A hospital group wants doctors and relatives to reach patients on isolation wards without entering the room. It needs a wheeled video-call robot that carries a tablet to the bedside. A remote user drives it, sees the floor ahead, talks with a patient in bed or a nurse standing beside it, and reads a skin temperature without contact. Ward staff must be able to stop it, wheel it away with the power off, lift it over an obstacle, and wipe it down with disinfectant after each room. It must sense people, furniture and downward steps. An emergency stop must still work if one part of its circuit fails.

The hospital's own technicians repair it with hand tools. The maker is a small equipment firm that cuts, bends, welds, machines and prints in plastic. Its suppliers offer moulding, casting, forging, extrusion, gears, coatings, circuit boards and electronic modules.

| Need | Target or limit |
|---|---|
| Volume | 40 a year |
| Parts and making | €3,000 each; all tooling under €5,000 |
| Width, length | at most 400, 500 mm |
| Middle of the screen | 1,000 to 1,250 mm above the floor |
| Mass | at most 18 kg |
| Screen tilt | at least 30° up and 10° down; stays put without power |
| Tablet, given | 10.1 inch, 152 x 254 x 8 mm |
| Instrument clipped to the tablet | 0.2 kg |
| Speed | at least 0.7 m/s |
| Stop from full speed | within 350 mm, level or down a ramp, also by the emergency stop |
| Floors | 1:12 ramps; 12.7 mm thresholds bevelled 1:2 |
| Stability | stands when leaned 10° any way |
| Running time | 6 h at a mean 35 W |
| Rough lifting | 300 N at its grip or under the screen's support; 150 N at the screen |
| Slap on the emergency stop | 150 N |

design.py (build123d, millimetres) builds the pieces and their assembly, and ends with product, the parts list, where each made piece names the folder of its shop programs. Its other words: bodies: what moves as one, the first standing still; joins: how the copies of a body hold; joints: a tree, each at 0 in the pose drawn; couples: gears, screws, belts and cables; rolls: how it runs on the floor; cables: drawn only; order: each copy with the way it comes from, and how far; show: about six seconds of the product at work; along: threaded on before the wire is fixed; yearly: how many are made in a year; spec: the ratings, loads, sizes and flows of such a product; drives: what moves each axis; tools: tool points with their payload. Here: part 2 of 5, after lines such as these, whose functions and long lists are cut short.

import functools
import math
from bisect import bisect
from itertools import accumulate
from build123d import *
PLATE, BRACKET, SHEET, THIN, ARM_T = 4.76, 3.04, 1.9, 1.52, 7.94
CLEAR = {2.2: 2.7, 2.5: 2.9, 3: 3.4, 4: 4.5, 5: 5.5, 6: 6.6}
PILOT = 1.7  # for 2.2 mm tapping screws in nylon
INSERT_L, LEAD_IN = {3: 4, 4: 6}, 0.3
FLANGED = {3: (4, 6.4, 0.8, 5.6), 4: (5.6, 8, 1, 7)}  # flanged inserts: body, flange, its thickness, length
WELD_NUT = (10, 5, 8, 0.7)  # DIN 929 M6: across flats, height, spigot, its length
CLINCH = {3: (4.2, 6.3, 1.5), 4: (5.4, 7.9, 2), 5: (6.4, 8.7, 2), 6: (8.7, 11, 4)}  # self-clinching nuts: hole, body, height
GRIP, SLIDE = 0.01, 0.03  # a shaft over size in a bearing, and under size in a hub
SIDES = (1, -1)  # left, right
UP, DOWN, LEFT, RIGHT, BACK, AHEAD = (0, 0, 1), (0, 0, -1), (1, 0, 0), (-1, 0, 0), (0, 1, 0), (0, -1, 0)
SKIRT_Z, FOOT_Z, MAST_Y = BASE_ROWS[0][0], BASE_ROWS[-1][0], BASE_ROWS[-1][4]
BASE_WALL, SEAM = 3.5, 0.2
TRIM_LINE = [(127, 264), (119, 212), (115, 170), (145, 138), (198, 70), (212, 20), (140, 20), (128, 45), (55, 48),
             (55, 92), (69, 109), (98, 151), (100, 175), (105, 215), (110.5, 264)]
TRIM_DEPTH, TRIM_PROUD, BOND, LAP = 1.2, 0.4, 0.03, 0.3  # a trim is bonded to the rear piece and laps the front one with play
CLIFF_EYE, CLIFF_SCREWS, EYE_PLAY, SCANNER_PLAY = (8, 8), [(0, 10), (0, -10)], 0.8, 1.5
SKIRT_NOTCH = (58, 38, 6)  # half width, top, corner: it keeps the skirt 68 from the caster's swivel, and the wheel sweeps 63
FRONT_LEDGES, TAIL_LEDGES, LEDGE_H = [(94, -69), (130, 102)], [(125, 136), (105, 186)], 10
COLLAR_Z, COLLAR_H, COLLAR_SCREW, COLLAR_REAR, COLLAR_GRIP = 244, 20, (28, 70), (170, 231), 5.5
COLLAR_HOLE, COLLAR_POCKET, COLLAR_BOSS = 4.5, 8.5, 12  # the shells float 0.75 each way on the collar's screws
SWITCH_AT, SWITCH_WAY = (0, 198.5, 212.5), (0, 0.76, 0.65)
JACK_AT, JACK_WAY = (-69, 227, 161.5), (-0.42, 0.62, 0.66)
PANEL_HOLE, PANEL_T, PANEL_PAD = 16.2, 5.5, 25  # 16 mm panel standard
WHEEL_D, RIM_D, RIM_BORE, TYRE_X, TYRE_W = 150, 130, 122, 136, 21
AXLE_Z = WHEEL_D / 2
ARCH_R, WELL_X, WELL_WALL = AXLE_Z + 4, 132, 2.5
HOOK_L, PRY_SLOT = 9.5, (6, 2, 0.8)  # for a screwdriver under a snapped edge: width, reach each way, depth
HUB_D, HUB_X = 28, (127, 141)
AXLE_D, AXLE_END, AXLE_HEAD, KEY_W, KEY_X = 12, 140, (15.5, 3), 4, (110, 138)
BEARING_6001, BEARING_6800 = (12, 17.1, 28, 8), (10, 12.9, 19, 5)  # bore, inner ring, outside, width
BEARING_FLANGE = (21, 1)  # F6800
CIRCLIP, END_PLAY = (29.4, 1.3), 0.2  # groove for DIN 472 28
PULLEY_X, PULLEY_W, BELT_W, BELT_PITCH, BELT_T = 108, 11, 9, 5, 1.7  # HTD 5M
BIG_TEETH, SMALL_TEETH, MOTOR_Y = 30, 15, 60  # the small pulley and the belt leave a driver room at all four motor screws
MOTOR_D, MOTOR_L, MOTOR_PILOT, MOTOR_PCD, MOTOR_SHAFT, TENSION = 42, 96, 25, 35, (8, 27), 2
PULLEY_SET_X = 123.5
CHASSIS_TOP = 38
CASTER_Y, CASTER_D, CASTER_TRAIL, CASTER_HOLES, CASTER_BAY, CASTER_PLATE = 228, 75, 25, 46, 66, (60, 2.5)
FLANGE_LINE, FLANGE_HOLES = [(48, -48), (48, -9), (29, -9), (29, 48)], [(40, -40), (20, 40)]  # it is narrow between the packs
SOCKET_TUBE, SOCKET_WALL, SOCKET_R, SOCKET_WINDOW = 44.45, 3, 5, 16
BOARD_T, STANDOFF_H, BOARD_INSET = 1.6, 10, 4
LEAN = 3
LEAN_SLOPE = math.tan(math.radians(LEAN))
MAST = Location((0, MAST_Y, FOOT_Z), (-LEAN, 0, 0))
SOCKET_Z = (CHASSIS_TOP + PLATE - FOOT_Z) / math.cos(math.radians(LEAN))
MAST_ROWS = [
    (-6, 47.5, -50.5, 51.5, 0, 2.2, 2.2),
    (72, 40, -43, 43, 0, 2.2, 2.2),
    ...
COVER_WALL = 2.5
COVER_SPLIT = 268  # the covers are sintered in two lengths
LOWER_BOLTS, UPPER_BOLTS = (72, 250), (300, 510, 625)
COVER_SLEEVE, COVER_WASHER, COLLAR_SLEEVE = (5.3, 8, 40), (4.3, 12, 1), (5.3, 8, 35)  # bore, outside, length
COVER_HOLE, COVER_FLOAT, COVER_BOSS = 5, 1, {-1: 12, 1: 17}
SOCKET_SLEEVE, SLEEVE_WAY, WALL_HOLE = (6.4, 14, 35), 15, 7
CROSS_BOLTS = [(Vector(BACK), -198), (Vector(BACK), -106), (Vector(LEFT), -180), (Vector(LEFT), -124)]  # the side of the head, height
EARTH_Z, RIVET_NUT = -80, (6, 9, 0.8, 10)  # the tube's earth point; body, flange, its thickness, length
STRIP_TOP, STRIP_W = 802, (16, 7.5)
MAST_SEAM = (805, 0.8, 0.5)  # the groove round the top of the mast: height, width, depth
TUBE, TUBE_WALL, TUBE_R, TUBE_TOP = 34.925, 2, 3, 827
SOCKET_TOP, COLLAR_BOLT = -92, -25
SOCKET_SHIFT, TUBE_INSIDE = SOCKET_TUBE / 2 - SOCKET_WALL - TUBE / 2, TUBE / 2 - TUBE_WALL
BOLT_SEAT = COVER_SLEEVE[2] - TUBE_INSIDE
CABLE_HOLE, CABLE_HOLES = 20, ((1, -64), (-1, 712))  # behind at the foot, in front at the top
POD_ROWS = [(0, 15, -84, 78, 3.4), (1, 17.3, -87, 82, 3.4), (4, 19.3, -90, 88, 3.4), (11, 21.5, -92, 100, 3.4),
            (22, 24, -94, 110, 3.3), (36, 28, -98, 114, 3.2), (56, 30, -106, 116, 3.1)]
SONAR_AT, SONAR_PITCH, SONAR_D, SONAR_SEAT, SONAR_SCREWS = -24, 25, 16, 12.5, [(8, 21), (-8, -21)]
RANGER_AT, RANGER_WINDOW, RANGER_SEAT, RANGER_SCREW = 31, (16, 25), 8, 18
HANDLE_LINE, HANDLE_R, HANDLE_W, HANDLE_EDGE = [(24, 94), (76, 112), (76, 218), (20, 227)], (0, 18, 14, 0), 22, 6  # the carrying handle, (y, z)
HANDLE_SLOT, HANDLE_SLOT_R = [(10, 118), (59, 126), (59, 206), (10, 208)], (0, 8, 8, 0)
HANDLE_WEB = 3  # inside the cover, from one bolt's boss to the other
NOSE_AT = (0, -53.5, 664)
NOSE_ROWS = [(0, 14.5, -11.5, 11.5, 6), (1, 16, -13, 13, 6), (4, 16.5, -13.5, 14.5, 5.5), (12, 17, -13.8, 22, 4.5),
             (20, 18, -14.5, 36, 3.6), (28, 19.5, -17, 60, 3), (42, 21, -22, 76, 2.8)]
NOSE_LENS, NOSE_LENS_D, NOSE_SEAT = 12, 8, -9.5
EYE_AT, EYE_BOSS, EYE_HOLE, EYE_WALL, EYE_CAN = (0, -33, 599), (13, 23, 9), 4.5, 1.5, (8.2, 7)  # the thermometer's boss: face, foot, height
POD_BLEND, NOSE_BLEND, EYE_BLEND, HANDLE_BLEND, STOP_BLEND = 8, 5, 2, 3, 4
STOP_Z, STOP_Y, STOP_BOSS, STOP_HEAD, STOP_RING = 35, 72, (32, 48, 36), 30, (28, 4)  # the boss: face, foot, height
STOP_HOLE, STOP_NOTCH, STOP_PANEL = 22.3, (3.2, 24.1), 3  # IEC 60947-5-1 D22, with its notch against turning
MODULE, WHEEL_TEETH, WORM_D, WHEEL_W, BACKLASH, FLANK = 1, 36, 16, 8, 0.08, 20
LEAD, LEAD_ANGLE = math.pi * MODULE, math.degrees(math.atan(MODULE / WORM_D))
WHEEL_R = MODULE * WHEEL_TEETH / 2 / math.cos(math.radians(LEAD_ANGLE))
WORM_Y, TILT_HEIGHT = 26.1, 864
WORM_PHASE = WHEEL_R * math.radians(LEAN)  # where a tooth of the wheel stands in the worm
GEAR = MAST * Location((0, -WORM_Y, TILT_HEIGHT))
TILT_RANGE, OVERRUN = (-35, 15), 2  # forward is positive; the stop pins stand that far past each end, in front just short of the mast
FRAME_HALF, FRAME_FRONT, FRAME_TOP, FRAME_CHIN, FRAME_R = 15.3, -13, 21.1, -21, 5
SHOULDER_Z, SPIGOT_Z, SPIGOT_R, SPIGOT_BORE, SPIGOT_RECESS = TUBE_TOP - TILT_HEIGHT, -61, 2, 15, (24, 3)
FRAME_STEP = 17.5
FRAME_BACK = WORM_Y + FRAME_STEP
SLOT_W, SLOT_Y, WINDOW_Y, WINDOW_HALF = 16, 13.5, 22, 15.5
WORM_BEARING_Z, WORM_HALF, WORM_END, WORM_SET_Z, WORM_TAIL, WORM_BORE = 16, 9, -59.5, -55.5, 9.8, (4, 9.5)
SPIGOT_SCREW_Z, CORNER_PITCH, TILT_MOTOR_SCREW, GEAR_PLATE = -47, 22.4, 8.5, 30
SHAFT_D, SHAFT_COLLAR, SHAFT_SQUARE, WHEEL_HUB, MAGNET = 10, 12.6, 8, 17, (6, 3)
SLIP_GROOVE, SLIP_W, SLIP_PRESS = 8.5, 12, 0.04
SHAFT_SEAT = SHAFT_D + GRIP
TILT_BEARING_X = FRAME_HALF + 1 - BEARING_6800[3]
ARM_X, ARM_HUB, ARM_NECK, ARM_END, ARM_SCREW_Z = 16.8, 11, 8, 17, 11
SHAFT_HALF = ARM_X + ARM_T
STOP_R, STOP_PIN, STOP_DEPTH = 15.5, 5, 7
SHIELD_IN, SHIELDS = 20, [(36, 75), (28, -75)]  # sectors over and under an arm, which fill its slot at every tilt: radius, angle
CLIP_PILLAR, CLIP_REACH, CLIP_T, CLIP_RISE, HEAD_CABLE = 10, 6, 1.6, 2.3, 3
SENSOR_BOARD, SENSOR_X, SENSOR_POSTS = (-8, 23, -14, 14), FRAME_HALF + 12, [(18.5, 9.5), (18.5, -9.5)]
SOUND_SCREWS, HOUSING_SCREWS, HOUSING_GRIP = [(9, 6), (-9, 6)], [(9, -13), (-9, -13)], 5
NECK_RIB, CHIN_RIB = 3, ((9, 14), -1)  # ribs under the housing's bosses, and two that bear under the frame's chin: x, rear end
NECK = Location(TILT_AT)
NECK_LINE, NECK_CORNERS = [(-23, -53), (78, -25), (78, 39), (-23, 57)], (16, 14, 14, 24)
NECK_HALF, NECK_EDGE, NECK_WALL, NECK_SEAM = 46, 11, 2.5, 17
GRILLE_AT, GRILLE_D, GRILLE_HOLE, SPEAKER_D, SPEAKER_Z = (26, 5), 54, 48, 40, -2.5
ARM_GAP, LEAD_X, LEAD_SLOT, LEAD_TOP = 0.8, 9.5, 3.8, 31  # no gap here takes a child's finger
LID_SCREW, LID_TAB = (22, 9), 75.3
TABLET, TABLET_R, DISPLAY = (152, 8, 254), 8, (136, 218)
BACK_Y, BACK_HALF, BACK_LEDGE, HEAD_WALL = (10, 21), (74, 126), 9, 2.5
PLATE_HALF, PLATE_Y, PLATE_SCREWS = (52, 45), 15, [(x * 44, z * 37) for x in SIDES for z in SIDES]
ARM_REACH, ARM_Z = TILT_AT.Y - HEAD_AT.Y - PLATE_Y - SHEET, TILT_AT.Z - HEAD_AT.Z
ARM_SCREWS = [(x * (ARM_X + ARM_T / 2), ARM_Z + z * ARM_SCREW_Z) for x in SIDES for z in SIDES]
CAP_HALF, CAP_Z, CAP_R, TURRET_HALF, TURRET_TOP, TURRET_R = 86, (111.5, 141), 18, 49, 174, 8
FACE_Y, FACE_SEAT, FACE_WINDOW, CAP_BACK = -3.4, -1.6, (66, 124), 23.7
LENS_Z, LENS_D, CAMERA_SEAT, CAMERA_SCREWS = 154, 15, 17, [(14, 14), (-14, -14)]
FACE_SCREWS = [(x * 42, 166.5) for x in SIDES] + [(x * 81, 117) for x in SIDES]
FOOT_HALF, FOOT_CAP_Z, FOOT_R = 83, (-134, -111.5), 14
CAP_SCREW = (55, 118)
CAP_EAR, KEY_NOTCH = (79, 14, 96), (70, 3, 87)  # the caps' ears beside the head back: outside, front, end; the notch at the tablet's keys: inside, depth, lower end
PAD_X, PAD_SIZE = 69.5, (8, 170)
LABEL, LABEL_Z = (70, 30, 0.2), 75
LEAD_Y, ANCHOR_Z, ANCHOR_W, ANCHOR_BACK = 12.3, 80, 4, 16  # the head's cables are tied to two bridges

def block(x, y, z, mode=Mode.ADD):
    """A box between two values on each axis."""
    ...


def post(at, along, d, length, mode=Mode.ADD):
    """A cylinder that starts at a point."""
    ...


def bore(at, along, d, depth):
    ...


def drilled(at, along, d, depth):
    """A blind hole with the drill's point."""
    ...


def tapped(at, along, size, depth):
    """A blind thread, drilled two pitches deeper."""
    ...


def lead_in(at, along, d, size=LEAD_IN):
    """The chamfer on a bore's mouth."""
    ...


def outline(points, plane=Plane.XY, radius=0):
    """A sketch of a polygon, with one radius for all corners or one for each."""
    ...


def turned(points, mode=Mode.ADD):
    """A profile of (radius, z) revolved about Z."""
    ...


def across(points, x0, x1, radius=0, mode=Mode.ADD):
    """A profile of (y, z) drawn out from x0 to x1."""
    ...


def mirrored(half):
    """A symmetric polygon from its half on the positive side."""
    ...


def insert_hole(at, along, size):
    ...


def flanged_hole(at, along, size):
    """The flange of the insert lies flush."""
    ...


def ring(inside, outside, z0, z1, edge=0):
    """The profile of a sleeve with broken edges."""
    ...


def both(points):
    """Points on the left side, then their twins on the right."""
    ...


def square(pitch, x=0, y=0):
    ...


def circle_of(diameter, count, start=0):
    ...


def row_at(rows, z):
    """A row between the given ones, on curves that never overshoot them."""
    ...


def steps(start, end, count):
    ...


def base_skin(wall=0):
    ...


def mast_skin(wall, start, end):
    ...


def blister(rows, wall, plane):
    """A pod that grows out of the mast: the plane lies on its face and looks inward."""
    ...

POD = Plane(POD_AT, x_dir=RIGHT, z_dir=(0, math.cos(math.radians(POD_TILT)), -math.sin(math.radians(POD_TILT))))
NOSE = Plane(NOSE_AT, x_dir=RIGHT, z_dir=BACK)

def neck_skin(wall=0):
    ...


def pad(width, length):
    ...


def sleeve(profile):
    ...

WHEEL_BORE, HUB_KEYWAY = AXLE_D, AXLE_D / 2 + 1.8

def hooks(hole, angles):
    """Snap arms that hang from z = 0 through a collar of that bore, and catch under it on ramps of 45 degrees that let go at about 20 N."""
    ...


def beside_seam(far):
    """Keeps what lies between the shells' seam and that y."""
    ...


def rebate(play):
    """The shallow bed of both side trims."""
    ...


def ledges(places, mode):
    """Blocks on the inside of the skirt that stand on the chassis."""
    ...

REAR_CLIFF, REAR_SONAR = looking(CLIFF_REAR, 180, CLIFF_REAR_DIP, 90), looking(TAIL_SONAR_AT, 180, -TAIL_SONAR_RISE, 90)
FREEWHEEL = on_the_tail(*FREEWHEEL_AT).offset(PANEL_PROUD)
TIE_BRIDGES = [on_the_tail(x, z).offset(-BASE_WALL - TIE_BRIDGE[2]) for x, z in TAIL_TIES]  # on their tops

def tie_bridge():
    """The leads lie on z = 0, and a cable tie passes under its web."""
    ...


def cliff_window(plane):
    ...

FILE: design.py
def make_tail_shell():
    """Its leads are unplugged at the boards, with the front shell off. It then slides back with them and its trims, and bares packs and hub."""
    with BuildPart() as room:
        add(base_skin(BASE_WALL))
        ledges(TAIL_LEDGES, Mode.SUBTRACT)
        bore((0, *COLLAR_REAR), BACK, COLLAR_BOSS, 25)
        for x, y in CLIFF_SCREWS:
            bore(REAR_CLIFF.from_local_coords((x, y, 0)), -REAR_CLIFF.z_dir, 6, 16)
        for x, y in SONAR_SCREWS:
            bore(REAR_SONAR.from_local_coords((x, y, 0)), REAR_SONAR.z_dir, 5.5, SONAR_SEAT)
    with BuildPart() as part:
        add(base_skin())
        beside_seam(340)
        add(room.part, mode=Mode.SUBTRACT)
        add(rebate(BOND), mode=Mode.SUBTRACT)
        bore((0, *COLLAR_REAR), BACK, COLLAR_HOLE, 25)
        bore((0, COLLAR_REAR[0] + COLLAR_GRIP, COLLAR_REAR[1]), BACK, COLLAR_POCKET, 25)
        add([tie_bridge().moved(Location(plane)) for plane in TIE_BRIDGES])
        for at, way in ((SWITCH_AT, SWITCH_WAY), (JACK_AT, JACK_WAY), (FREEWHEEL.origin, FREEWHEEL.z_dir)):
            post(at, -Vector(way), PANEL_PAD, PANEL_T)
            bore(at, -Vector(way), PANEL_HOLE, 2 * PANEL_T)
        half, top, corner = SKIRT_NOTCH
        extrude(outline(mirrored([(half, 0), (half, top)]), Plane.XZ.offset(-CASTER_Y), corner), 100, dir=BACK, mode=Mode.SUBTRACT)
        cliff_window(REAR_CLIFF)
        for x, y in CLIFF_SCREWS:
            bore(REAR_CLIFF.from_local_coords((x, y, 0)), -REAR_CLIFF.z_dir, PILOT, 5.6)
        sonar_holes(REAR_SONAR, SONAR_SEAT)
        for x, y in both(TAIL_LEDGES):
            flanged_hole((x, y, CHASSIS_TOP), UP, 4)
    return part.part


def make_left_trim():
    """It is bonded to the tail shell, and its front edge laps the seam."""
    with BuildPart() as part:
        across(TRIM_LINE, 0, 170)
        add(base_skin(-TRIM_PROUD), mode=Mode.INTERSECT)
        add(base_skin(TRIM_DEPTH), mode=Mode.SUBTRACT)
        split(bisect_by=Plane.XY.offset(FOOT_Z - 2 * SEAM), keep=Keep.BOTTOM)
        bore((WELL_X, 0, AXLE_Z), LEFT, 2 * ARCH_R, 40)
    return part.part


def make_right_trim():
    with BuildPart() as part:
        add(make_left_trim())
        mirror(about=Plane.YZ, mode=Mode.REPLACE)
    return part.part


COLLAR_HALF = 23


def make_collar():
    """It steadies the top of both shells on the mast; the origin is at the mast's foot."""
    top, (x, y), (rear, height) = COLLAR_Z - FOOT_Z, COLLAR_SCREW, COLLAR_REAR
    y, rear, height = y - MAST_Y, rear - MAST_Y, height - FOOT_Z
    lean = Location((0, 0, 0), (-LEAN, 0, 0))
    with BuildPart() as part:
        plan = mirrored([(x + 6, y - 6), (x + 6, y + 6), (COLLAR_HALF, y + 20), (COLLAR_HALF, COLLAR_HALF)])
        extrude(outline(plan, Plane.XY.offset(top), 4), COLLAR_H, dir=DOWN)
        extrude(outline(mirrored([(x - 7, y + 1), (COLLAR_HALF - 7, -COLLAR_HALF - 2)]), Plane.XY.offset(top), 3), COLLAR_H, dir=DOWN, mode=Mode.SUBTRACT)
        block((-6, 6), (COLLAR_HALF - 1, rear), (top - COLLAR_H, height + 5))
        with BuildSketch(Plane(lean)):
            RectangleRounded(TUBE + 0.5, TUBE + 0.5, TUBE_R)
        extrude(amount=-50, mode=Mode.SUBTRACT)
        bore((lean * Location((COLLAR_HALF, 0, COLLAR_BOLT))).position, RIGHT, CLEAR[4], 2 * COLLAR_HALF)
        for side in SIDES:
            flanged_hole((side * x, y, top), DOWN, 3)
        flanged_hole((0, rear, height), AHEAD, 3)
    return part.part


# ================================================================ mast
def make_socket_flange():
    with BuildPart() as part:
        with BuildSketch():
            add(outline(mirrored(FLANGE_LINE), radius=6))
            Circle(10, mode=Mode.SUBTRACT)
            with Locations(both(FLANGE_HOLES)):
                Circle(CLEAR[6] / 2, mode=Mode.SUBTRACT)
        extrude(amount=PLATE)
    return part.part


def box_tube(size, wall, radius, foot, top):
    """Its foot is sawn at the mast's lean."""
    with BuildSketch(Plane.XY.offset(top)) as sketch:
        RectangleRounded(size, size, radius)
        RectangleRounded(size - 2 * wall, size - 2 * wall, radius - wall, mode=Mode.SUBTRACT)
    extrude(sketch.sketch, top - foot + 5, dir=DOWN)
    split(bisect_by=Plane((0, 0, foot), z_dir=(0, -LEAN_SLOPE, 1)))


def through_walls(size, wall, near, far, shift=0):
    """The cross bolts' holes in a tube: those of the walls at their heads, and those of the walls opposite."""
    return [(way * (side * size / 2 + shift) + Vector(-shift, -shift, z), -side * way, d, wall) for way, z in CROSS_BOLTS for side, d in ((1, near), (-1, far))]


SOCKET_FOOT, SOCKET_HOLES = SOCKET_Z + SOCKET_SHIFT * LEAN_SLOPE, through_walls(SOCKET_TUBE, SOCKET_WALL, SOCKET_WINDOW, WELD_NUT[2], SOCKET_SHIFT)


def make_socket_tube():
    """Its front and right walls set the mast's lean, and carry the weld nuts; sleeves and bolts pass through windows in the other two."""
    with BuildPart() as part:
        box_tube(SOCKET_TUBE, SOCKET_WALL, SOCKET_R, SOCKET_FOOT, SOCKET_TOP)
        for hole in SOCKET_HOLES:
            bore(*hole)
    return part.part


TUBE_HOLES = [*through_walls(TUBE, TUBE_WALL, SLEEVE_WAY, WALL_HOLE),
              ((TUBE / 2, 0, COLLAR_BOLT), RIGHT, COLLAR_SLEEVE[1] + 0.1, TUBE),
              ((TUBE / 2, 0, TILT_HEIGHT + SPIGOT_SCREW_Z), RIGHT, CLEAR[4], TUBE),
              ((-TUBE / 2, 0, EARTH_Z), LEFT, RIVET_NUT[0], TUBE_WALL),
              *(((0, way * TUBE / 2, z), (0, -way, 0), d, TUBE_WALL) for way, d in ((1, COVER_SLEEVE[1] + 0.1), (-1, COVER_HOLE)) for z in LOWER_BOLTS + UPPER_BOLTS),
              *(((0, way * TUBE / 2, z), (0, -way, 0), CABLE_HOLE, TUBE_WALL) for way, z in CABLE_HOLES)]


def make_mast_tube():
    with BuildPart() as part:
        box_tube(TUBE, TUBE_WALL, TUBE_R, SOCKET_Z, TUBE_TOP)
        for hole in TUBE_HOLES:
            bore(*hole)
    return part.part


def strip(start, end, under, over, play):
    """The band along the mast's side: from under its skin to over it."""
    heights = steps(-6, STRIP_TOP + 10, 16)
    half = lambda z: (STRIP_W[0] + (STRIP_W[1] - STRIP_W[0]) * z / STRIP_TOP) / 2 + play
    tip = half(end) - 0.3 if end >= STRIP_TOP else 0
    with BuildPart() as part:
        with BuildSketch(Plane.XZ):
            with BuildLine():
                inner, outer = (Spline(*[(row_at(MAST_ROWS, z)[1] + step, z) for z in heights]) for step in (-under, over))
                Line(inner @ 0, outer @ 0)
                Line(inner @ 1, outer @ 1)
            make_face()
        extrude(amount=STRIP_W[0], both=True)
        across([(-half(start), start), (half(start), start), (half(end), end), (-half(end), end)], 0, 60, (0, 0, tip, tip), Mode.INTERSECT)
    return part.part


def make_lower_strip():
    return strip(0.7, COVER_SPLIT - 2 * SEAM, TRIM_DEPTH, 0.2, 0)


def make_upper_strip():
    return strip(COVER_SPLIT + 2 * SEAM, STRIP_TOP, TRIM_DEPTH, 0.2, 0)


def under_neck(y):
    """The height on the mast, at y, of the neck housing's underside."""
    a, b = ((MAST.inverse() * NECK * Location((0, *p))).position for p in NECK_LINE[:2])
    return a.Z + (b.Z - a.Z) * (y - a.Y) / (b.Y - a.Y)


@functools.cache
def mast_seam():
    height, width, depth = MAST_SEAM
    with BuildPart() as part:
        block((-60, 60), (-60, 60), (height - width / 2, height + width / 2))
        add(mast_skin(depth, height - 10, height + 10), mode=Mode.SUBTRACT)
    return part.part


def cover(way, upper, outer, inner, seats):
    """Half a mast cover (way: -1 in front, 1 behind) with its blisters and their blends, their rooms, and the seats that stand in these."""
    start, end, bolts = (COVER_SPLIT - 4, MAST_ROWS[-1][0] - 2, UPPER_BOLTS) if upper else (-5, COVER_SPLIT + 4, LOWER_BOLTS)
    low = (lambda y: COVER_SPLIT + SEAM) if upper else (lambda y: SEAM + y * LEAN_SLOPE)
    high = (lambda y: under_neck(y) - SEAM) if upper else (lambda y: COVER_SPLIT - SEAM)
    near, far, face = way * LAP, way * (40 if upper and way > 0 else 95), way * TUBE / 2
    with BuildPart() as room:
        add(mast_skin(COVER_WALL, start - 1, end + 1))
        for solid in inner:
            add(solid)
        for solid in seats:
            add(solid, mode=Mode.SUBTRACT)
        for z in bolts:
            bore((0, face, z), (0, way, 0), COVER_BOSS[way], 70)
            saddle = mirrored([(TUBE / 2 + 3, way * 11), (TUBE / 2 + 3, face + way * 3)])[::-1] + [(TUBE / 2 + 0.3, way * 11), (TUBE / 2 + 0.3, face), (-TUBE / 2 - 0.3, face), (-TUBE / 2 - 0.3, way * 11)]
            extrude(outline(saddle, Plane.XY.offset(z - 7)), 14, dir=UP, mode=Mode.SUBTRACT)
    with BuildPart() as part:
        add(mast_skin(0, start, end))
        for solid, blend in outer:
            add(solid)
            fillet(part.edges(Select.NEW), blend)
        across([(near, low(near)), (far, low(far)), (far, high(far)), (near, high(near))], -60, 60, mode=Mode.INTERSECT)
        add(room.part, mode=Mode.SUBTRACT)
        groove = strip(start, STRIP_TOP + SEAM if upper else end, TRIM_DEPTH + (BOND if way > 0 else LAP), 3, SEAM)
        add([groove, groove.rotate(Axis.Z, 180)], mode=Mode.SUBTRACT)
        if upper:
            add(mast_seam(), mode=Mode.SUBTRACT)
        for z in bolts:
            if way < 0:
                flanged_hole((0, face, z), AHEAD, 4)
            else:
                bore((0, face, z), BACK, COVER_SLEEVE[1] + COVER_FLOAT, 40)
                bore((0, BOLT_SEAT, z), BACK, COVER_WASHER[1] + COVER_FLOAT, 40)
    return part.part


def rod(plane, x, y, d, z0, z1):
    """A cylinder square to a blister's face."""
    return Solid.make_cylinder(d / 2, z1 - z0, Plane(plane.from_local_coords((x, y, z0)), z_dir=plane.z_dir))


FRONT_SONAR, RANGER = (POD.shift_origin(POD.from_local_coords((0, y, 0))) for y in (SONAR_AT, RANGER_AT))
RANGER_SCREWS = [(0, side * RANGER_SCREW) for side in SIDES]


def sonar_holes(plane, depth):
    for side in SIDES:
        bore(plane.from_local_coords((0, side * SONAR_PITCH / 2, -1)), plane.z_dir, SONAR_D, depth)
    for x, y in SONAR_SCREWS:
        bore(plane.from_local_coords((x, y, SONAR_SEAT)), -plane.z_dir, PILOT, 7)


def ranger_window(play):
    """Arched above, square below."""
    w, h = RANGER_WINDOW[0] / 2 - play, RANGER_WINDOW[1] / 2 - play
    return mirrored([(w, -h), (w, h)]), (2, w - 0.5, w - 0.5, 2)


def make_pod_cover():
    seats = [rod(FRONT_SONAR, x, y, 5.5, 0, SONAR_SEAT) for x, y in SONAR_SCREWS] + [rod(RANGER, x, y, 6, 0, RANGER_SEAT) for x, y in RANGER_SCREWS]
    shell = cover(-1, False, [(blister(POD_ROWS, 0, POD), POD_BLEND)], [blister(POD_ROWS, COVER_WALL, POD)], seats)
    with BuildPart() as part:
        add(shell)
        sonar_holes(FRONT_SONAR, 6)
        points, radii = ranger_window(0)
        extrude(outline(points, RANGER.offset(-1), radii), 6, dir=RANGER.z_dir, mode=Mode.SUBTRACT)
        for x, y in RANGER_SCREWS:
            bore(RANGER.from_local_coords((x, y, RANGER_SEAT)), -RANGER.z_dir, PILOT, 6)
    return part.part


def handle():
    """A bow on the back of the mast, between two of the cover's bolts."""
    with BuildPart() as part:
        across(HANDLE_LINE, -HANDLE_W / 2, HANDLE_W / 2, HANDLE_R)
        across(HANDLE_SLOT, -HANDLE_W / 2, HANDLE_W / 2, HANDLE_SLOT_R, Mode.SUBTRACT)
        sides = part.faces().sort_by(Axis.X)
        rims = (sides[0].edges() + sides[-1].edges()).filter_by(lambda edge: edge.center().Y > HANDLE_LINE[0][0] + HANDLE_EDGE)
        fillet(rims, HANDLE_EDGE)
    return part.part


def make_stop_cover():
    """The stop switch goes in from inside, and its ring is tightened from outside."""
    boss, (face, foot, height) = Plane((0, STOP_Y, STOP_Z), z_dir=AHEAD), STOP_BOSS
    outer = Solid.make_cone(face / 2, foot / 2, height, boss)
    web = Solid.make_box(HANDLE_WEB, TUBE, LOWER_BOLTS[1] - LOWER_BOLTS[0], Plane((-HANDLE_WEB / 2, TUBE / 2 + 1, LOWER_BOLTS[0])))
    shell = cover(1, False, [(handle(), HANDLE_BLEND), (outer.fillet(1.5, [outer.edges().sort_by(Axis.Y)[-1]]), STOP_BLEND)],
                  [Solid.make_cone(face / 2 - 2, foot / 2 - 2, height, boss.offset(STOP_PANEL))], [web])
    with BuildPart() as part:
        add(shell)
        bore(boss.origin, AHEAD, STOP_HOLE, STOP_PANEL)
        block((-STOP_NOTCH[0] / 2, STOP_NOTCH[0] / 2), (STOP_Y - STOP_PANEL, STOP_Y), (STOP_Z, STOP_Z + STOP_NOTCH[1] - STOP_HOLE / 2), Mode.SUBTRACT)
    return part.part


FLOOR_CAMERA_AT, THERMOMETER_AT = Vector(NOSE_AT) + Vector(0, NOSE_LENS, NOSE_SEAT), Vector(EYE_AT) + Vector(0, EYE_WALL, 0)


def make_nose_cover():
    seat = Solid.make_box(40, 20, 10, Plane(FLOOR_CAMERA_AT + Vector(-20, -12, -10)))
    eye = Solid.make_cone(EYE_BOSS[0] / 2, EYE_BOSS[1] / 2, EYE_BOSS[2], Plane(EYE_AT, z_dir=BACK))
    shell = cover(-1, True, [(blister(NOSE_ROWS, 0, NOSE), NOSE_BLEND), (eye.fillet(1.5, [eye.edges().sort_by(Axis.Y)[0]]), EYE_BLEND)],
                  [blister(NOSE_ROWS, COVER_WALL, NOSE)], [seat])
    with BuildPart() as part:
        add(shell)
        bore(EYE_AT, BACK, EYE_HOLE, EYE_WALL)
        bore((0, -TUBE / 2, UPPER_BOLTS[1]), AHEAD, CLEAR[4], 20)
        bore(THERMOMETER_AT, BACK, EYE_CAN[0] + 0.3, EYE_CAN[1])
        bore(FLOOR_CAMERA_AT, DOWN, NOSE_LENS_D, 8)
    return part.part


def make_back_cover():
    return cover(1, True, [], [], [])


# ================================================================ tilt gear
def stop_place(angle, side):
    """Where a pin meets the arm's neck at that tilt, in the gear's frame."""
    turn = math.radians(angle + side * OVERRUN + LEAN) + side * math.asin((ARM_NECK + STOP_PIN / 2) / STOP_R)
    return -STOP_R * math.cos(turn), -STOP_R * math.sin(turn)


STOP_PINS = [stop_place(TILT_RANGE[0], -1), stop_place(TILT_RANGE[1], 1)]
CORNERS = square(CORNER_PITCH, 0, WORM_Y)
FRAME_LINE = [(FRAME_FRONT, FRAME_TOP), (FRAME_FRONT, FRAME_CHIN), (WORM_Y - FRAME_STEP, FRAME_CHIN), (WORM_Y - FRAME_STEP, SPIGOT_Z), (FRAME_BACK, SPIGOT_Z), (FRAME_BACK, FRAME_TOP)]
FRAME_CORNERS = (FRAME_R, FRAME_R, FRAME_R, 0, 0, 0)
FRAME_THREADS = [*(((x, y, FRAME_TOP), DOWN, 3, 7) for x, y in CORNERS), *(((x, y, SPIGOT_Z), UP, 3, 7) for x, y in CORNERS),
                 *(((x, FRAME_BACK, z), AHEAD, 3, 6.5) for x, z in SOUND_SCREWS + HOUSING_SCREWS), *(((FRAME_HALF, y, z), RIGHT, 3, 5) for y, z in SENSOR_POSTS)]
KEY_HOLE, STOP_FIT = 3.5, STOP_PIN - 0.02
FLANGE_SEAT = (BEARING_FLANGE[0] + 0.5, FRAME_TOP - WORM_BEARING_Z - BEARING_6800[3] + BEARING_FLANGE[1])


def make_gear_frame():
    seat = BEARING_6800[2]
    with BuildPart() as part:
        across(FRAME_LINE, -FRAME_HALF, FRAME_HALF, FRAME_CORNERS)
        with BuildSketch(Plane((0, WORM_Y, SHOULDER_Z))):
            Rectangle(50, 50)
            RectangleRounded(2 * FRAME_HALF, 2 * FRAME_HALF, SPIGOT_R, mode=Mode.SUBTRACT)
        extrude(amount=SPIGOT_Z - SHOULDER_Z, mode=Mode.SUBTRACT)
        chamfer(part.edges().group_by(Axis.Z)[0], 2 * LEAD_IN)
        bore((FRAME_HALF, 0, 0), RIGHT, seat, 2 * FRAME_HALF)
        bore((0, WORM_Y, FRAME_TOP), DOWN, seat, FRAME_TOP + WORM_BEARING_Z + BEARING_6800[3])
        bore((0, WORM_Y, FRAME_TOP), DOWN, *FLANGE_SEAT)
        lead_in((0, WORM_Y, FRAME_TOP - FLANGE_SEAT[1]), DOWN, seat)
        for side in SIDES:
            lead_in((side * FRAME_HALF, 0, 0), (-side, 0, 0), seat)
        bore((0, WORM_Y, FRAME_TOP), DOWN, SPIGOT_BORE, FRAME_TOP - SPIGOT_Z)
        bore((0, WORM_Y, SPIGOT_Z), UP, *SPIGOT_RECESS)
        with BuildSketch(Plane.XZ.offset(-SLOT_Y)):
            with Locations((0, FRAME_R)):
                RectangleRounded(SLOT_W, 2 * (FRAME_R - FRAME_CHIN), FRAME_R)
        extrude(amount=SLOT_Y - FRAME_FRONT, mode=Mode.SUBTRACT)
        block((-SLOT_W / 2, SLOT_W / 2), (FRAME_FRONT, WORM_Y - FRAME_STEP), (0, FRAME_CHIN - 2 * FRAME_R), Mode.SUBTRACT)
        with BuildSketch(Plane.XZ.offset(-WINDOW_Y)):
            RectangleRounded(SLOT_W, 2 * WINDOW_HALF, FRAME_R)
        extrude(amount=WINDOW_Y - SLOT_Y, mode=Mode.SUBTRACT)
        for hole in FRAME_THREADS:
            tapped(*hole)
        bore((FRAME_HALF, WORM_Y, SPIGOT_SCREW_Z), RIGHT, 4, 2 * FRAME_HALF)
        bore((0, FRAME_BACK, WORM_SET_Z), AHEAD, KEY_HOLE, FRAME_STEP)
        for y, z in STOP_PINS:
            bore((-FRAME_HALF, y, z), LEFT, STOP_FIT, 2 * FRAME_HALF)
    return part.part


def gear_plate(holes):
    with BuildPart() as part:
        with BuildSketch():
            RectangleRounded(GEAR_PLATE, GEAR_PLATE, 3)
            for d, places in ((CLEAR[3], square(CORNER_PITCH)), *holes):
                with Locations(places):
                    Circle(d / 2, mode=Mode.SUBTRACT)
        extrude(amount=SHEET)
    return part.part


def make_worm_cap():
    return gear_plate([(SPIGOT_BORE, [(0, 0)])])


def make_motor_plate():
    return gear_plate([(7.3, [(0, 0)]), (CLEAR[3], both([(TILT_MOTOR_SCREW, 0)]))])


WORM_ROOT, WORM_TIP = WORM_D / 2 - 1.25 * MODULE, WORM_D / 2 + MODULE
WORM_TOP, WORM_GROOVE = WORM_BEARING_Z + BEARING_6800[3] - 0.2, WORM_PHASE + LEAD / 4 - 5 * LEAD  # where the groove begins on +X


def groove_width(r):
    return LEAD / 2 + BACKLASH + 2 * (r - WORM_D / 2) * math.tan(math.radians(FLANK))


def make_worm():
    """One start, right-handed; the origin is at the height of the tilt axis."""
    r, collar, seat = SHAFT_SEAT / 2, SHAFT_COLLAR / 2, WORM_BEARING_Z + BEARING_6800[3]
    turn = Helix(LEAD, LEAD, WORM_D / 2, center=(0, 0, WORM_GROOVE))
    tooth = outline([(x, WORM_GROOVE + side * groove_width(x) / 2) for x, side in ((WORM_ROOT, -1), (WORM_TIP + 0.2, -1), (WORM_TIP + 0.2, 1), (WORM_ROOT, 1))], Plane.XZ)
    groove = Solid.sweep(tooth.face(), turn, is_frenet=True)
    with BuildPart() as part:
        turned([(0, WORM_END), (WORM_TAIL / 2 - 0.4, WORM_END), (WORM_TAIL / 2, WORM_END + 0.4), (WORM_TAIL / 2, -seat - 1), (r, -seat - 0.5), (r, -WORM_BEARING_Z),
                (collar, -WORM_BEARING_Z), (collar, -WORM_HALF), (WORM_TIP, -WORM_HALF), (WORM_TIP, WORM_HALF), (collar, WORM_HALF), (collar, WORM_BEARING_Z),
                (r, WORM_BEARING_Z), (r, WORM_TOP - 0.4), (r - 0.4, WORM_TOP), (0, WORM_TOP)])
        for k in range(9):
            add(groove.moved(Location((0, 0, k * LEAD))), mode=Mode.SUBTRACT)
        drilled((0, 0, WORM_END), UP, *WORM_BORE)
        bore((0, 0, WORM_SET_Z), BACK, 3, r)
    return part.part


SHAFT_FIT, HUB_STEP = SHAFT_D + SLIDE, 1


def make_worm_wheel():
    """A right-handed wheel whose hub reaches to the left bearing; a tooth stands on +X. It runs in EP2 grease, and beds in on the worm."""
    # The teeth are hobbed straight through, without a throat
    pressure = math.atan(math.tan(math.radians(FLANK)) / math.cos(math.radians(LEAD_ANGLE)))
    base, tip, root = WHEEL_R * math.cos(pressure), WHEEL_R + MODULE, WHEEL_R - 1.25 * MODULE
    involute = lambda a: math.tan(a) - a
    half = lambda r: math.pi / 2 / WHEEL_TEETH - BACKLASH / 2 / WHEEL_R + involute(pressure) - involute(math.acos(min(base / r, 1)))
    twist = WHEEL_W * math.tan(math.radians(LEAD_ANGLE)) / WHEEL_R
    with BuildPart() as part:
        with BuildSketch(Plane.XY.offset(-WHEEL_W / 2)) as teeth:
            with BuildLine():
                for k in range(WHEEL_TEETH):
                    at = lambda r, side, tooth=k: Vector(r, 0).rotate(Axis.Z, math.degrees(2 * math.pi * tooth / WHEEL_TEETH - twist / 2 + side * half(r)))
                    for side in SIDES:
                        ThreePointArc(at(root, side), at(WHEEL_R, side), at(tip, side))
                    Line(at(tip, -1), at(tip, 1))
                    Line(at(root, 1), at(root, -1, k + 1))
            make_face()
        add(Solid.extrude_linear_with_rotation(teeth.sketch.face(), (0, 0, 0), (0, 0, WHEEL_W), math.degrees(twist)))
        post((0, 0, 0), UP, WHEEL_HUB, TILT_BEARING_X - HUB_STEP)
        post((0, 0, 0), UP, SHAFT_COLLAR, TILT_BEARING_X)
        bore((0, 0, -WHEEL_W / 2), UP, SHAFT_FIT, WHEEL_W + TILT_BEARING_X)
        lead_in((0, 0, -WHEEL_W / 2), UP, SHAFT_FIT)
        lead_in((0, 0, TILT_BEARING_X), DOWN, SHAFT_FIT)
    return part.part


WHEEL_MIDDLE = (TILT_BEARING_X - WHEEL_W / 2) / 2
SLIP_Z = (WHEEL_MIDDLE - SLIP_W / 2 - 0.1, WHEEL_MIDDLE + SLIP_W / 2 + 0.1)
SQUARE_START, MAGNET_SEAT = ARM_X - 0.3, MAGNET[0] + 0.1


def make_tilt_shaft():
    """The tolerance ring lies in its groove, a square at each end drives an arm, and the magnet sits in the +Z end."""
    r, collar = SHAFT_SEAT / 2, SHAFT_COLLAR / 2
    with BuildPart() as part:
        turned([(0, -SHAFT_HALF), (r - 0.4, -SHAFT_HALF), (r, 0.4 - SHAFT_HALF), (r, -TILT_BEARING_X), (collar, -TILT_BEARING_X), (collar, -WHEEL_W / 2), (r, -WHEEL_W / 2),
                (r, SHAFT_HALF - 0.4), (r - 0.4, SHAFT_HALF), (0, SHAFT_HALF)])
        turned(ring(SLIP_GROOVE, SHAFT_COLLAR, *SLIP_Z), Mode.SUBTRACT)
        for side in SIDES:
            with BuildSketch(Plane.XY.offset(side * SQUARE_START)):
                Circle(SHAFT_D)
                Rectangle(SHAFT_SQUARE - SLIDE, SHAFT_SQUARE - SLIDE, mode=Mode.SUBTRACT)
            extrude(amount=side * (SHAFT_HALF - SQUARE_START), mode=Mode.SUBTRACT)
        bore((0, 0, SHAFT_HALF), DOWN, MAGNET_SEAT, MAGNET[1])
    return part.part


ARM_THREAD = 10


def sector(inner, outer, angle):
    """A piece of a ring, from -X round to that angle toward +Y."""
    at = lambda r, share: Vector(-r, 0).rotate(Axis.Z, -angle * share)
    with BuildSketch() as sketch:
        with BuildLine():
            for r in (inner, outer):
                ThreePointArc(at(r, 0), at(r, 0.5), at(r, 1))
            for share in (0, 1):
                Line(at(inner, share), at(outer, share))
        make_face()
        fillet(sketch.vertices().filter_by(lambda corner: abs(corner.Y) > 1), 2)
    return sketch.sketch


def make_tilt_arm():
    """It lies flat: the head is toward -X, and +Y is up."""
    half = [(0, ARM_NECK), (ARM_END - 2 - ARM_REACH, ARM_NECK), (ARM_END - 5 - ARM_REACH, ARM_END), (-ARM_REACH, ARM_END)]
    with BuildPart() as part:
        with BuildSketch() as side:
            add(outline(half + [(x, -y) for x, y in reversed(half)], radius=(0, 2, 3, 1, 1, 3, 2, 0)))
            Circle(ARM_HUB)
            for radius, angle in SHIELDS:
                add(sector(SHIELD_IN, radius, angle))
                fillet(side.vertices().sort_by_distance((-radius, math.copysign(ARM_NECK, angle), 0))[0], 1)
            Rectangle(SHAFT_SQUARE, SHAFT_SQUARE, mode=Mode.SUBTRACT)
        extrude(amount=ARM_T)
        lead_in((0, 0, 0), UP, SHAFT_SQUARE, 2 * LEAD_IN)
        lead_in((0, 0, ARM_T), DOWN, SHAFT_SQUARE, 2 * LEAD_IN)
        bore((0, 0, ARM_T / 2), LEFT, 4, ARM_HUB)
        for side in SIDES:
            tapped((-ARM_REACH, side * ARM_SCREW_Z, ARM_T / 2), LEFT, 4, ARM_THREAD)
    return part.part


def make_sensor_board():
    """The origin is under the angle sensor; X runs rearward."""
    x0, x1, y0, y1 = SENSOR_BOARD
    with BuildPart() as part:
        with BuildSketch():
            with Locations(((x0 + x1) / 2, (y0 + y1) / 2)):
                RectangleRounded(x1 - x0, y1 - y0, 2)
            with Locations(SENSOR_POSTS):
                Circle(1.6, mode=Mode.SUBTRACT)
        extrude(amount=BOARD_T)
    return part.part

# ================================================================ neck housing
LEANING = Plane(NECK.inverse() * GEAR)


def neck_ribs():
    """In the gear's frame; the housing's wall trims them. A lift at the housing goes straight into the frame's chin."""
    (x, z), ((x0, x1), rear) = HOUSING_SCREWS[0], CHIN_RIB
    with BuildPart() as part:
        block((-x, x), (FRAME_BACK, FRAME_BACK + HOUSING_GRIP), (z + 5, SPIGOT_Z))
        for side in SIDES:
            block((side * x - NECK_RIB / 2, side * x + NECK_RIB / 2), (FRAME_BACK, 2 * FRAME_BACK), (z, SPIGOT_Z))
            block((side * x0, side * x1), (2 * FRAME_FRONT, rear), (FRAME_CHIN, SPIGOT_Z))
    return part.part


def arm_slot(side):
    """It ends on circles about the tilt axis, just outside the arm's shields."""
    x = (side * (ARM_X - ARM_GAP), side * (ARM_X + ARM_T + ARM_GAP))
    with BuildPart() as part:
        for radius, angle in SHIELDS:
            extrude(Plane.YZ.offset(x[0]) * sector(ARM_HUB, radius + ARM_GAP, angle), x[1] - x[0], dir=LEFT)
    return part.part


@functools.cache
def neck_shell():
    """Housing and lid as one."""
    with BuildPart() as room:
        add(neck_skin(NECK_WALL))
        for side in SIDES:
            bore((side * (NECK_HALF - HOOK_L), *GRILLE_AT), (side, 0, 0), GRILLE_HOLE + 4, HOOK_L)
        for x, z in HOUSING_SCREWS:
            bore(LEANING.from_local_coords((x, FRAME_BACK, z)), LEANING.y_dir, 10, 40)
        add(neck_ribs().moved(Location(LEANING)), mode=Mode.SUBTRACT)
    with BuildPart() as part:
        add(neck_skin())
        add(room.part, mode=Mode.SUBTRACT)
        for side in SIDES:
            bore((side * (NECK_HALF - HOOK_L), *GRILLE_AT), (side, 0, 0), GRILLE_HOLE, HOOK_L)
            add(arm_slot(side), mode=Mode.SUBTRACT)
            block((side * LEAD_X - LEAD_SLOT / 2, side * LEAD_X + LEAD_SLOT / 2), (-30, -12), (NECK_SEAM, LEAD_TOP), Mode.SUBTRACT)
            (width, reach, depth), y, z = PRY_SLOT, GRILLE_AT[0], GRILLE_AT[1] - GRILLE_D / 2
            block((side * (NECK_HALF - depth), side * NECK_HALF), (y - width / 2, y + width / 2), (z - reach, z + reach), Mode.SUBTRACT)
        for x, z in HOUSING_SCREWS:
            bore(LEANING.from_local_coords((x, FRAME_BACK, z)), LEANING.y_dir, CLEAR[3], 40)
            bore(LEANING.from_local_coords((x, FRAME_BACK + HOUSING_GRIP, z)), LEANING.y_dir, 6.4, 40)
        h = TUBE / 2 + 0.4
        way = mirrored([(10, WORM_Y - h - 6), (10, WORM_Y - h), (h, WORM_Y - h), (h, WORM_Y + h)])
        extrude(outline(way, LEANING.offset(-23)), 40, dir=-LEANING.z_dir, mode=Mode.SUBTRACT)
    return part.part


def make_neck_housing():
    with BuildPart() as part:
        add(neck_shell())
        split(bisect_by=Plane.XY.offset(NECK_SEAM - SEAM), keep=Keep.BOTTOM)
        for side in SIDES:
            bore((side * LID_SCREW[0], LID_TAB - 1, LID_SCREW[1]), BACK, CLEAR[3], 5)
    return part.part


def make_neck_lid():
    front = NECK_LINE[0][0] + NECK_WALL
    with BuildPart() as part:
        add(neck_shell())
        split(bisect_by=Plane.XY.offset(NECK_SEAM + SEAM))
        block((-6, 6), (front + 0.3, front + 2.3), (NECK_SEAM - 4, NECK_SEAM + 6))
        block((-6, 6), (front - 1, front + 2.3), (NECK_SEAM + 1, NECK_SEAM + 6))
        for side in SIDES:
            x = side * LID_SCREW[0]
            block((x - 5, x + 5), (LID_TAB - 7.5, LID_TAB), (LID_SCREW[1] - 5, NECK_SEAM + 8))
            block((x - 5, x + 5), (LID_TAB - 7.5, LID_TAB + 1), (NECK_SEAM + 1, NECK_SEAM + 8))
            insert_hole((x, LID_TAB, LID_SCREW[1]), AHEAD, 3)
    return part.part


def make_grille():
    """The origin is on the housing's side; the speaker is stuck in its seat."""
    r, seat = GRILLE_D / 2, SPEAKER_D / 2
    with BuildPart() as part:
        turned([(0, 0.6), (r - 4.5, 0.6), (r - 3.5, 1.4), (r - 1, 1.4), (r, 0.8), (r, 0), (seat + 1.5, 0), (seat + 1.5, SPEAKER_Z - 2), (seat + 0.2, SPEAKER_Z - 2),
                (seat + 0.2, SPEAKER_Z), (seat - 1.5, SPEAKER_Z), (seat - 1.5, -0.8), (0, -0.8)])
        turned(ring(2 * seat + 2, GRILLE_HOLE - 0.6, -1.5, 0.2))
        hooks(GRILLE_HOLE, (-100, 0, 100))
        with BuildSketch():
            with Locations([(0, 0)] + [p for k in range(1, 5) for p in circle_of(8 * k, 6 * k)]):
                Circle(0.8)
        extrude(amount=2, both=True, mode=Mode.SUBTRACT)
    return part.part


# ================================================================ head
def front(y):
    """A plane across the head at that depth, with X to the left and Y up."""
    return Plane.XZ.offset(-y)


def make_head_plate():
    """It lies flat, with Y up the head."""
    w, h = PLATE_HALF
    with BuildPart() as part:
        with BuildSketch():
            add(outline(mirrored([(w, -h), (w, h), (16, h), (16, 17)]), radius=4))
            for d, places in ((CLEAR[4], ARM_SCREWS), (CLINCH[3][0], PLATE_SCREWS)):
                with Locations(places):
                    Circle(d / 2, mode=Mode.SUBTRACT)
        extrude(amount=SHEET)
    return part.part


def make_head_back():
    (w, h), (y0, y1) = BACK_HALF, BACK_Y
    floor = y1 - HEAD_WALL
    with BuildPart() as part:
        extrude(outline(mirrored([(w, -h), (w, h)]), front(y0), TABLET_R), y1 - y0, dir=BACK)
        fillet(part.edges().group_by(Axis.Y)[-1], 2)
        extrude(outline(mirrored([(w - BACK_LEDGE, HEAD_WALL - h), (w - BACK_LEDGE, h - HEAD_WALL)]), front(y0), 3), floor - y0, dir=BACK, mode=Mode.SUBTRACT)
        for way in SIDES:
            block((BACK_LEDGE - w, w - BACK_LEDGE), (floor - 4, floor), (way * 70 - 1, way * 70 + 1))
            block((-8, 8), (y0, floor), (way * (h - 5), way * h), Mode.SUBTRACT)
            block((-ANCHOR_W / 2, ANCHOR_W / 2), (LEAD_Y + HEAD_CABLE / 2, floor), (way * ANCHOR_Z - 5, way * ANCHOR_Z + 5))
            block((-ANCHOR_W / 2, ANCHOR_W / 2), (ANCHOR_BACK, floor), (way * ANCHOR_Z - 2, way * ANCHOR_Z + 2), Mode.SUBTRACT)
        for x, z in PLATE_SCREWS:
            post((x, PLATE_Y + SHEET, z), BACK, 10, floor - PLATE_Y - SHEET)
            bore((x, y1, z), AHEAD, CLEAR[3], y1 - y0)
        for x, z in both([CAP_SCREW, (CAP_SCREW[0], -CAP_SCREW[1])]):
            post((x, y0, z), BACK, 9, floor - y0)
            insert_hole((x, y1, z), AHEAD, 3)
        for side in SIDES:
            block((side * (ARM_X - 0.4), side * (ARM_X + ARM_T + 0.4)), (y0, y1), (ARM_Z - ARM_END - 0.4, ARM_Z + ARM_END + 0.4), Mode.SUBTRACT)
            block((side * KEY_NOTCH[0], side * w), (y0, y0 + KEY_NOTCH[1]), (KEY_NOTCH[2], CAP_Z[0]), Mode.SUBTRACT)
        with BuildSketch(front(y1)):
            with Locations((0, 29)):
                RectangleRounded(32, 18, 4)
        extrude(amount=HEAD_WALL, mode=Mode.SUBTRACT)
    return part.part


def cap_outline(y):
    """The camera cap from the front: shoulders, and the turret on them."""
    half = [(CAP_HALF, CAP_Z[0]), (CAP_HALF, CAP_Z[1]), (TURRET_HALF, CAP_Z[1]), (TURRET_HALF, TURRET_TOP)]
    radii = [2, CAP_R, 3, TURRET_R]
    return outline(mirrored(half), front(y), radii + radii[::-1])


def cap_ears(way):
    """They reach along both sides of the head back, from the top cap (1) or the foot cap (-1)."""
    outside, y, end = CAP_EAR
    for side in SIDES:
        x = sorted((side * (BACK_HALF[0] + 0.3), side * outside))
        across([(y, way * end), (CAP_BACK, way * end), (CAP_BACK, way * (CAP_Z[0] + 3)), (y, way * (CAP_Z[0] + 3))], *x, (2, 2, 0, 0))


def head_pocket(way):
    """Room for the tablet and the head back at the top (1) or the foot (-1)."""
    for w, h, y0, y1 in ((TABLET[0] / 2 + 0.3, TABLET[2] / 2 + (0.3 if way > 0 else 0), 0, BACK_Y[0]), (BACK_HALF[0] + 0.3, BACK_HALF[1] + 0.3, BACK_Y[0], BACK_Y[1])):
        extrude(outline(mirrored([(w, 0), (w, way * h)]), front(y0), TABLET_R), y1 - y0, dir=BACK, mode=Mode.SUBTRACT)
    for side in SIDES:
        bore((side * CAP_SCREW[0], CAP_BACK, way * CAP_SCREW[1]), AHEAD, CLEAR[3], 5)


def make_camera_cap():
    with BuildPart() as part:
        extrude(cap_outline(0), CAP_BACK, dir=BACK)
        fillet(part.edges().group_by(Axis.Y)[-1], 1.5)
        cap_ears(1)
        head_pocket(1)
        w, top = TURRET_HALF - HEAD_WALL, TURRET_TOP - HEAD_WALL
        room = mirrored([(w, CAP_Z[0] + 10), (w, top - 10), (w - 9, top - 10), (w - 9, top)])
        extrude(outline(room, front(0), 2), BACK_Y[1], dir=BACK, mode=Mode.SUBTRACT)
        for x, z in CAMERA_SCREWS:
            post((x, CAMERA_SEAT, LENS_Z + z), BACK, 5.5, BACK_Y[1] - CAMERA_SEAT)
            bore((x, CAMERA_SEAT, LENS_Z + z), BACK, PILOT, 5.6)
        for x, z in FACE_SCREWS:
            bore((x, 0, z), BACK, PILOT, 7)
    return part.part


def make_cap_face():
    with BuildPart() as part:
        extrude(cap_outline(FACE_Y), -FACE_Y, dir=BACK)
        fillet(part.edges().group_by(Axis.Y)[0], 1)
        extrude(outline(mirrored([(FACE_WINDOW[0], 100), FACE_WINDOW]), front(FACE_Y), 3), -FACE_Y, dir=BACK, mode=Mode.SUBTRACT)
        bore((0, FACE_Y, LENS_Z), BACK, LENS_D, -FACE_Y)
        for x, z in FACE_SCREWS:
            bore((x, FACE_Y, z), BACK, CLEAR[2.2], -FACE_Y)
            bore((x, FACE_Y, z), BACK, 4.6, FACE_SEAT - FACE_Y)
    return part.part


PLUG, PLUG_Y = (12, 4.2), (1, 17)


def make_foot_cap():
    low, high = FOOT_CAP_Z
    with BuildPart() as part:
        extrude(outline(mirrored([(FOOT_HALF, low), (FOOT_HALF, high)]), front(FACE_Y), (FOOT_R, 3, 3, FOOT_R)), CAP_BACK - FACE_Y, dir=BACK)
        fillet(part.edges().group_by(Axis.Y)[0], 1.5)
        across([(CAP_BACK - 6, low), (CAP_BACK, low), (CAP_BACK, low + 8)], -FOOT_HALF, FOOT_HALF, mode=Mode.SUBTRACT)
        cap_ears(-1)
        head_pocket(-1)
        window = mirrored([(52, 0.5 - TABLET[2] / 2), (FACE_WINDOW[0] + 4, high + 2)])
        extrude(outline(window, front(FACE_Y), (6, 0, 0, 6)), -FACE_Y, dir=BACK, mode=Mode.SUBTRACT)
        block((-PLUG[0] / 2 - 1, PLUG[0] / 2 + 1), (PLUG_Y[0] - 0.5, PLUG_Y[1] + 0.5), (-TABLET[2] / 2 - PLUG[1] - 0.3, high), Mode.SUBTRACT)
    return part.part


def make_tablet_pad():
    return pad(*PAD_SIZE)


def make_warning_label():
    """It warns against leaning on the robot."""
    with BuildPart() as part:
        with BuildSketch():
            RectangleRounded(LABEL[0], LABEL[1], 3)
        extrude(amount=LABEL[2])
    return part.part


# ================================================================ bought parts
def screw(d, length, head, socket=None):
    """The shank points to -Z; head is its profile, socket its width across flats and its depth."""
    top = max(z for _, z in head)
    with BuildPart() as part:
        turned([(0, -length), (0.38 * d, -length), (d / 2, 0.12 * d - length), (d / 2, 0), *head, (0, top)])
        if socket:
            with BuildSketch(Plane.XY.offset(top)):
                RegularPolygon(socket[0] / 2, 6, major_radius=False)
            extrude(amount=-socket[1], mode=Mode.SUBTRACT)
    return part.part


@functools.cache
def button_screw(d, length):
    r, k = 0.95 * d, 0.55 * d
    return screw(d, length, [(r, 0), (r, 0.15 * k), (0.9 * r, 0.4 * k), (0.42 * r, k)], ({3: 2, 4: 2.5, 5: 3, 6: 4}[d], 0.6 * k))


@functools.cache
def cap_screw(d, length):
    r, key = {2.5: (2.25, 2), 3: (2.75, 2.5), 4: (3.5, 3), 6: (5, 5)}[d]
    return screw(d, length, [(r, 0), (r, 0.9 * d), (r - 0.1 * d, d)], (key, 0.55 * d))


@functools.cache
def tapping_screw():
    with BuildPart() as part:
        turned([(0, -6.5), (0.2, -6.5), (1.1, -4.74), (1.1, 0), (2.1, 0), (2.1, 1.06), (1.4, 1.8), (0, 1.8)])
        for size in ((2.2, 0.5), (0.5, 2.2)):
            with Locations((0, 0, 1.8)):
                Box(*size, 1.8, mode=Mode.SUBTRACT)
    return part.part


@functools.cache
def set_screw(d, length):
    with BuildPart() as part:
        turned([(0, -length), (0.38 * d, -length), (d / 2, 0.12 * d - length), (d / 2, 0), (0, 0)])
        with BuildSketch():
            RegularPolygon(d / 4, 6, major_radius=False)
        extrude(amount=-0.4 * length, mode=Mode.SUBTRACT)
    return part.part


def hexagon(flats, z0, z1):
    with BuildSketch(Plane.XY.offset(z0)) as sketch:
        RegularPolygon(flats / 2, 6, major_radius=False)
    extrude(sketch.sketch, z1 - z0, dir=UP)


@functools.cache
def nut(d, flats, height, collar=0):
    with BuildPart() as part:
        hexagon(flats, 0, height)
        if collar:
            turned([(0, height), (0.47 * flats, height), (0.4 * flats, height + collar), (0, height + collar)])
        bore((0, 0, 0), UP, d, height + collar)
    return part.part


@functools.cache
def washer(inside, outside, thickness):
    return sleeve(ring(inside, outside, 0, thickness))


@functools.cache
def dowel(d, length):
    return sleeve([(0, 0), (d / 2 - 0.5, 0), (d / 2, 0.5), (d / 2, length - 0.5), (d / 2 - 0.5, length), (0, length)])


@functools.cache
def insert(d):
    return sleeve(ring(d, d + 1, -INSERT_L[d], 0))


@functools.cache
def flanged_insert(d):
    body, flange, thick, length = FLANGED[d]
    return sleeve([(d / 2, -length), (body / 2, -length), (body / 2, -thick), (flange / 2, -thick), (flange / 2, 0), (d / 2, 0)])


def make_weld_nut():
    flats, height, spigot, length = WELD_NUT
    with BuildPart() as part:
        hexagon(flats, 0, height)
        post((0, 0, 0), DOWN, spigot - 0.1, length)
        bore((0, 0, height), DOWN, 6, height + length)
    return part.part


@functools.cache
def clinch_nut(d):
    hole, body, height = CLINCH[d]
    return sleeve([(d / 2, -0.9), (hole / 2, -0.9), (hole / 2, 0), (body / 2, 0), (body / 2, height), (d / 2, height)])


def make_rivet_nut():
    """As sold: the bulge that setting raises behind the wall is left out"""
    body, flange, thick, length = RIVET_NUT
    return sleeve([(2, -length), (body / 2, -length), (body / 2, 0), (flange / 2, 0), (flange / 2, thick), (2, thick)])


TAG_T, TAG_L = 0.8, 14


def make_earth_tag():
    with BuildPart() as part:
        post((0, 0, 0), UP, 8, TAG_T)
        block((0, TAG_L), (-1.5, 1.5), (0, TAG_T))
        block((TAG_L - 7, TAG_L), (-1.5, 1.5), (0, 3))
        bore((0, 0, 0), UP, 4.3, TAG_T)
    return part.part


def cable_tie(w, h):
    """Drawn tight round a bundle of that size, with its lock on +X."""
    with BuildPart() as part:
        with BuildSketch():
            RectangleRounded(w + 2, h + 2, 1)
            Rectangle(w, h, mode=Mode.SUBTRACT)
        extrude(amount=1.25, both=True)
        block((w / 2 + 0.5, w / 2 + 4.5), (-2, 2), (-2.2, 2.2))
    return part.part


def make_cable_clip():
    """The origin is under its screw; the cable runs along Y."""
    loop = (-CLIP_REACH, -3, CLIP_RISE)
    with BuildPart() as part:
        block((-CLIP_REACH, 4), (-3, 3), (0, CLIP_T))
        post(loop, BACK, 2 * CLIP_RISE, 6)
        bore(loop, BACK, HEAD_CABLE, 6)
        bore((0, 0, 0), UP, CLEAR[3], CLIP_T)
    return part.part


@functools.cache
def pillar(d, flats, length, stud):
    """A hexagon spacer with a stud below and a thread above."""
    with BuildPart() as part:
        hexagon(flats, 0, length)
        post((0, 0, 0), DOWN, d, stud)
        bore((0, 0, length), DOWN, d, 7.5)
    return part.part


@functools.cache
def key(width, length):
    """It stands along Z, on the floor of its keyway at x = 0."""
    with BuildPart() as part:
        with BuildSketch(Plane.YZ):
            SlotOverall(length, width, rotation=90)
        extrude(amount=width)
    return part.part


def inner_ring(size):
    return sleeve(ring(size[0], size[1], 0, size[3], 0.2))


def outer_ring(size, flange=None):
    _, inner, outside, width = size
    with BuildPart() as part:
        turned(ring(inner + 0.1, outside, 0.3, width - 0.3))
        turned(ring(outside - (outside - inner) / 2.5, outside, 0, width))
        if flange:
            turned(ring(outside - 1, flange[0], width - flange[1], width))
    return part.part


def make_circlip():
    with BuildPart() as part:
        turned(ring(24, CIRCLIP[0], 0, 1.2))
        block((0, 20), (-3, 3), (0, 2), Mode.SUBTRACT)
    return part.part


def make_tyre():
    with BuildPart() as part:
        revolve(outline(ring(RIM_D + 0.06, WHEEL_D, 0, TYRE_W), Plane.XZ, (0, 4, 4, 0)), Axis.Z)
    return part.part


def pulley_r(teeth):
    return teeth * BELT_PITCH / 2 / math.pi - 0.57


def pulley(teeth, hub, shaft):
    with BuildSketch() as sketch:
        Circle(pulley_r(teeth))
        with PolarLocations(pulley_r(teeth) - 0.6, teeth):
            Circle(1.55, mode=Mode.SUBTRACT)
    extrude(sketch.sketch, PULLEY_W, dir=UP)
    post((0, 0, PULLEY_W), UP, hub, HUB_X[0] - PULLEY_X - PULLEY_W)
    bore((0, 0, 0), UP, shaft, 30)


def make_wheel_pulley():
    with BuildPart() as part:
        pulley(BIG_TEETH, 34, WHEEL_BORE)
        block((0, HUB_KEYWAY), (-KEY_W / 2, KEY_W / 2), (0, 30), Mode.SUBTRACT)
    return part.part


def make_motor_pulley():
    with BuildPart() as part:
        pulley(SMALL_TEETH, 20, MOTOR_SHAFT[0])
        for z in (-1, PULLEY_W):
            turned(ring(MOTOR_SHAFT[0], 2 * pulley_r(SMALL_TEETH) + 4, z, z + 1))
        bore((0, 0, PULLEY_SET_X - PULLEY_X), LEFT, 4, 10)
    return part.part


def make_belt():
    """The back of the belt; its teeth lie in the pulleys' grooves"""
    big, small = pulley_r(BIG_TEETH), pulley_r(SMALL_TEETH)
    sine = (big - small) / MOTOR_Y
    cosine = math.sqrt(1 - sine * sine)
    with BuildPart() as part:
        for extra, mode in ((BELT_T, Mode.ADD), (0, Mode.SUBTRACT)):
            a, b = ([(side * r * cosine, y + r * sine) for side in SIDES] for r, y in ((big + extra, 0), (small + extra, MOTOR_Y)))
            with BuildSketch():
                with BuildLine():
                    ThreePointArc(a[0], (0, -big - extra), a[1])
                    ThreePointArc(b[0], (0, MOTOR_Y + small + extra), b[1])
                    Line(a[0], b[0])
                    Line(a[1], b[1])
                make_face()
            extrude(amount=BELT_W / 2, both=True, mode=mode)
    return part.part
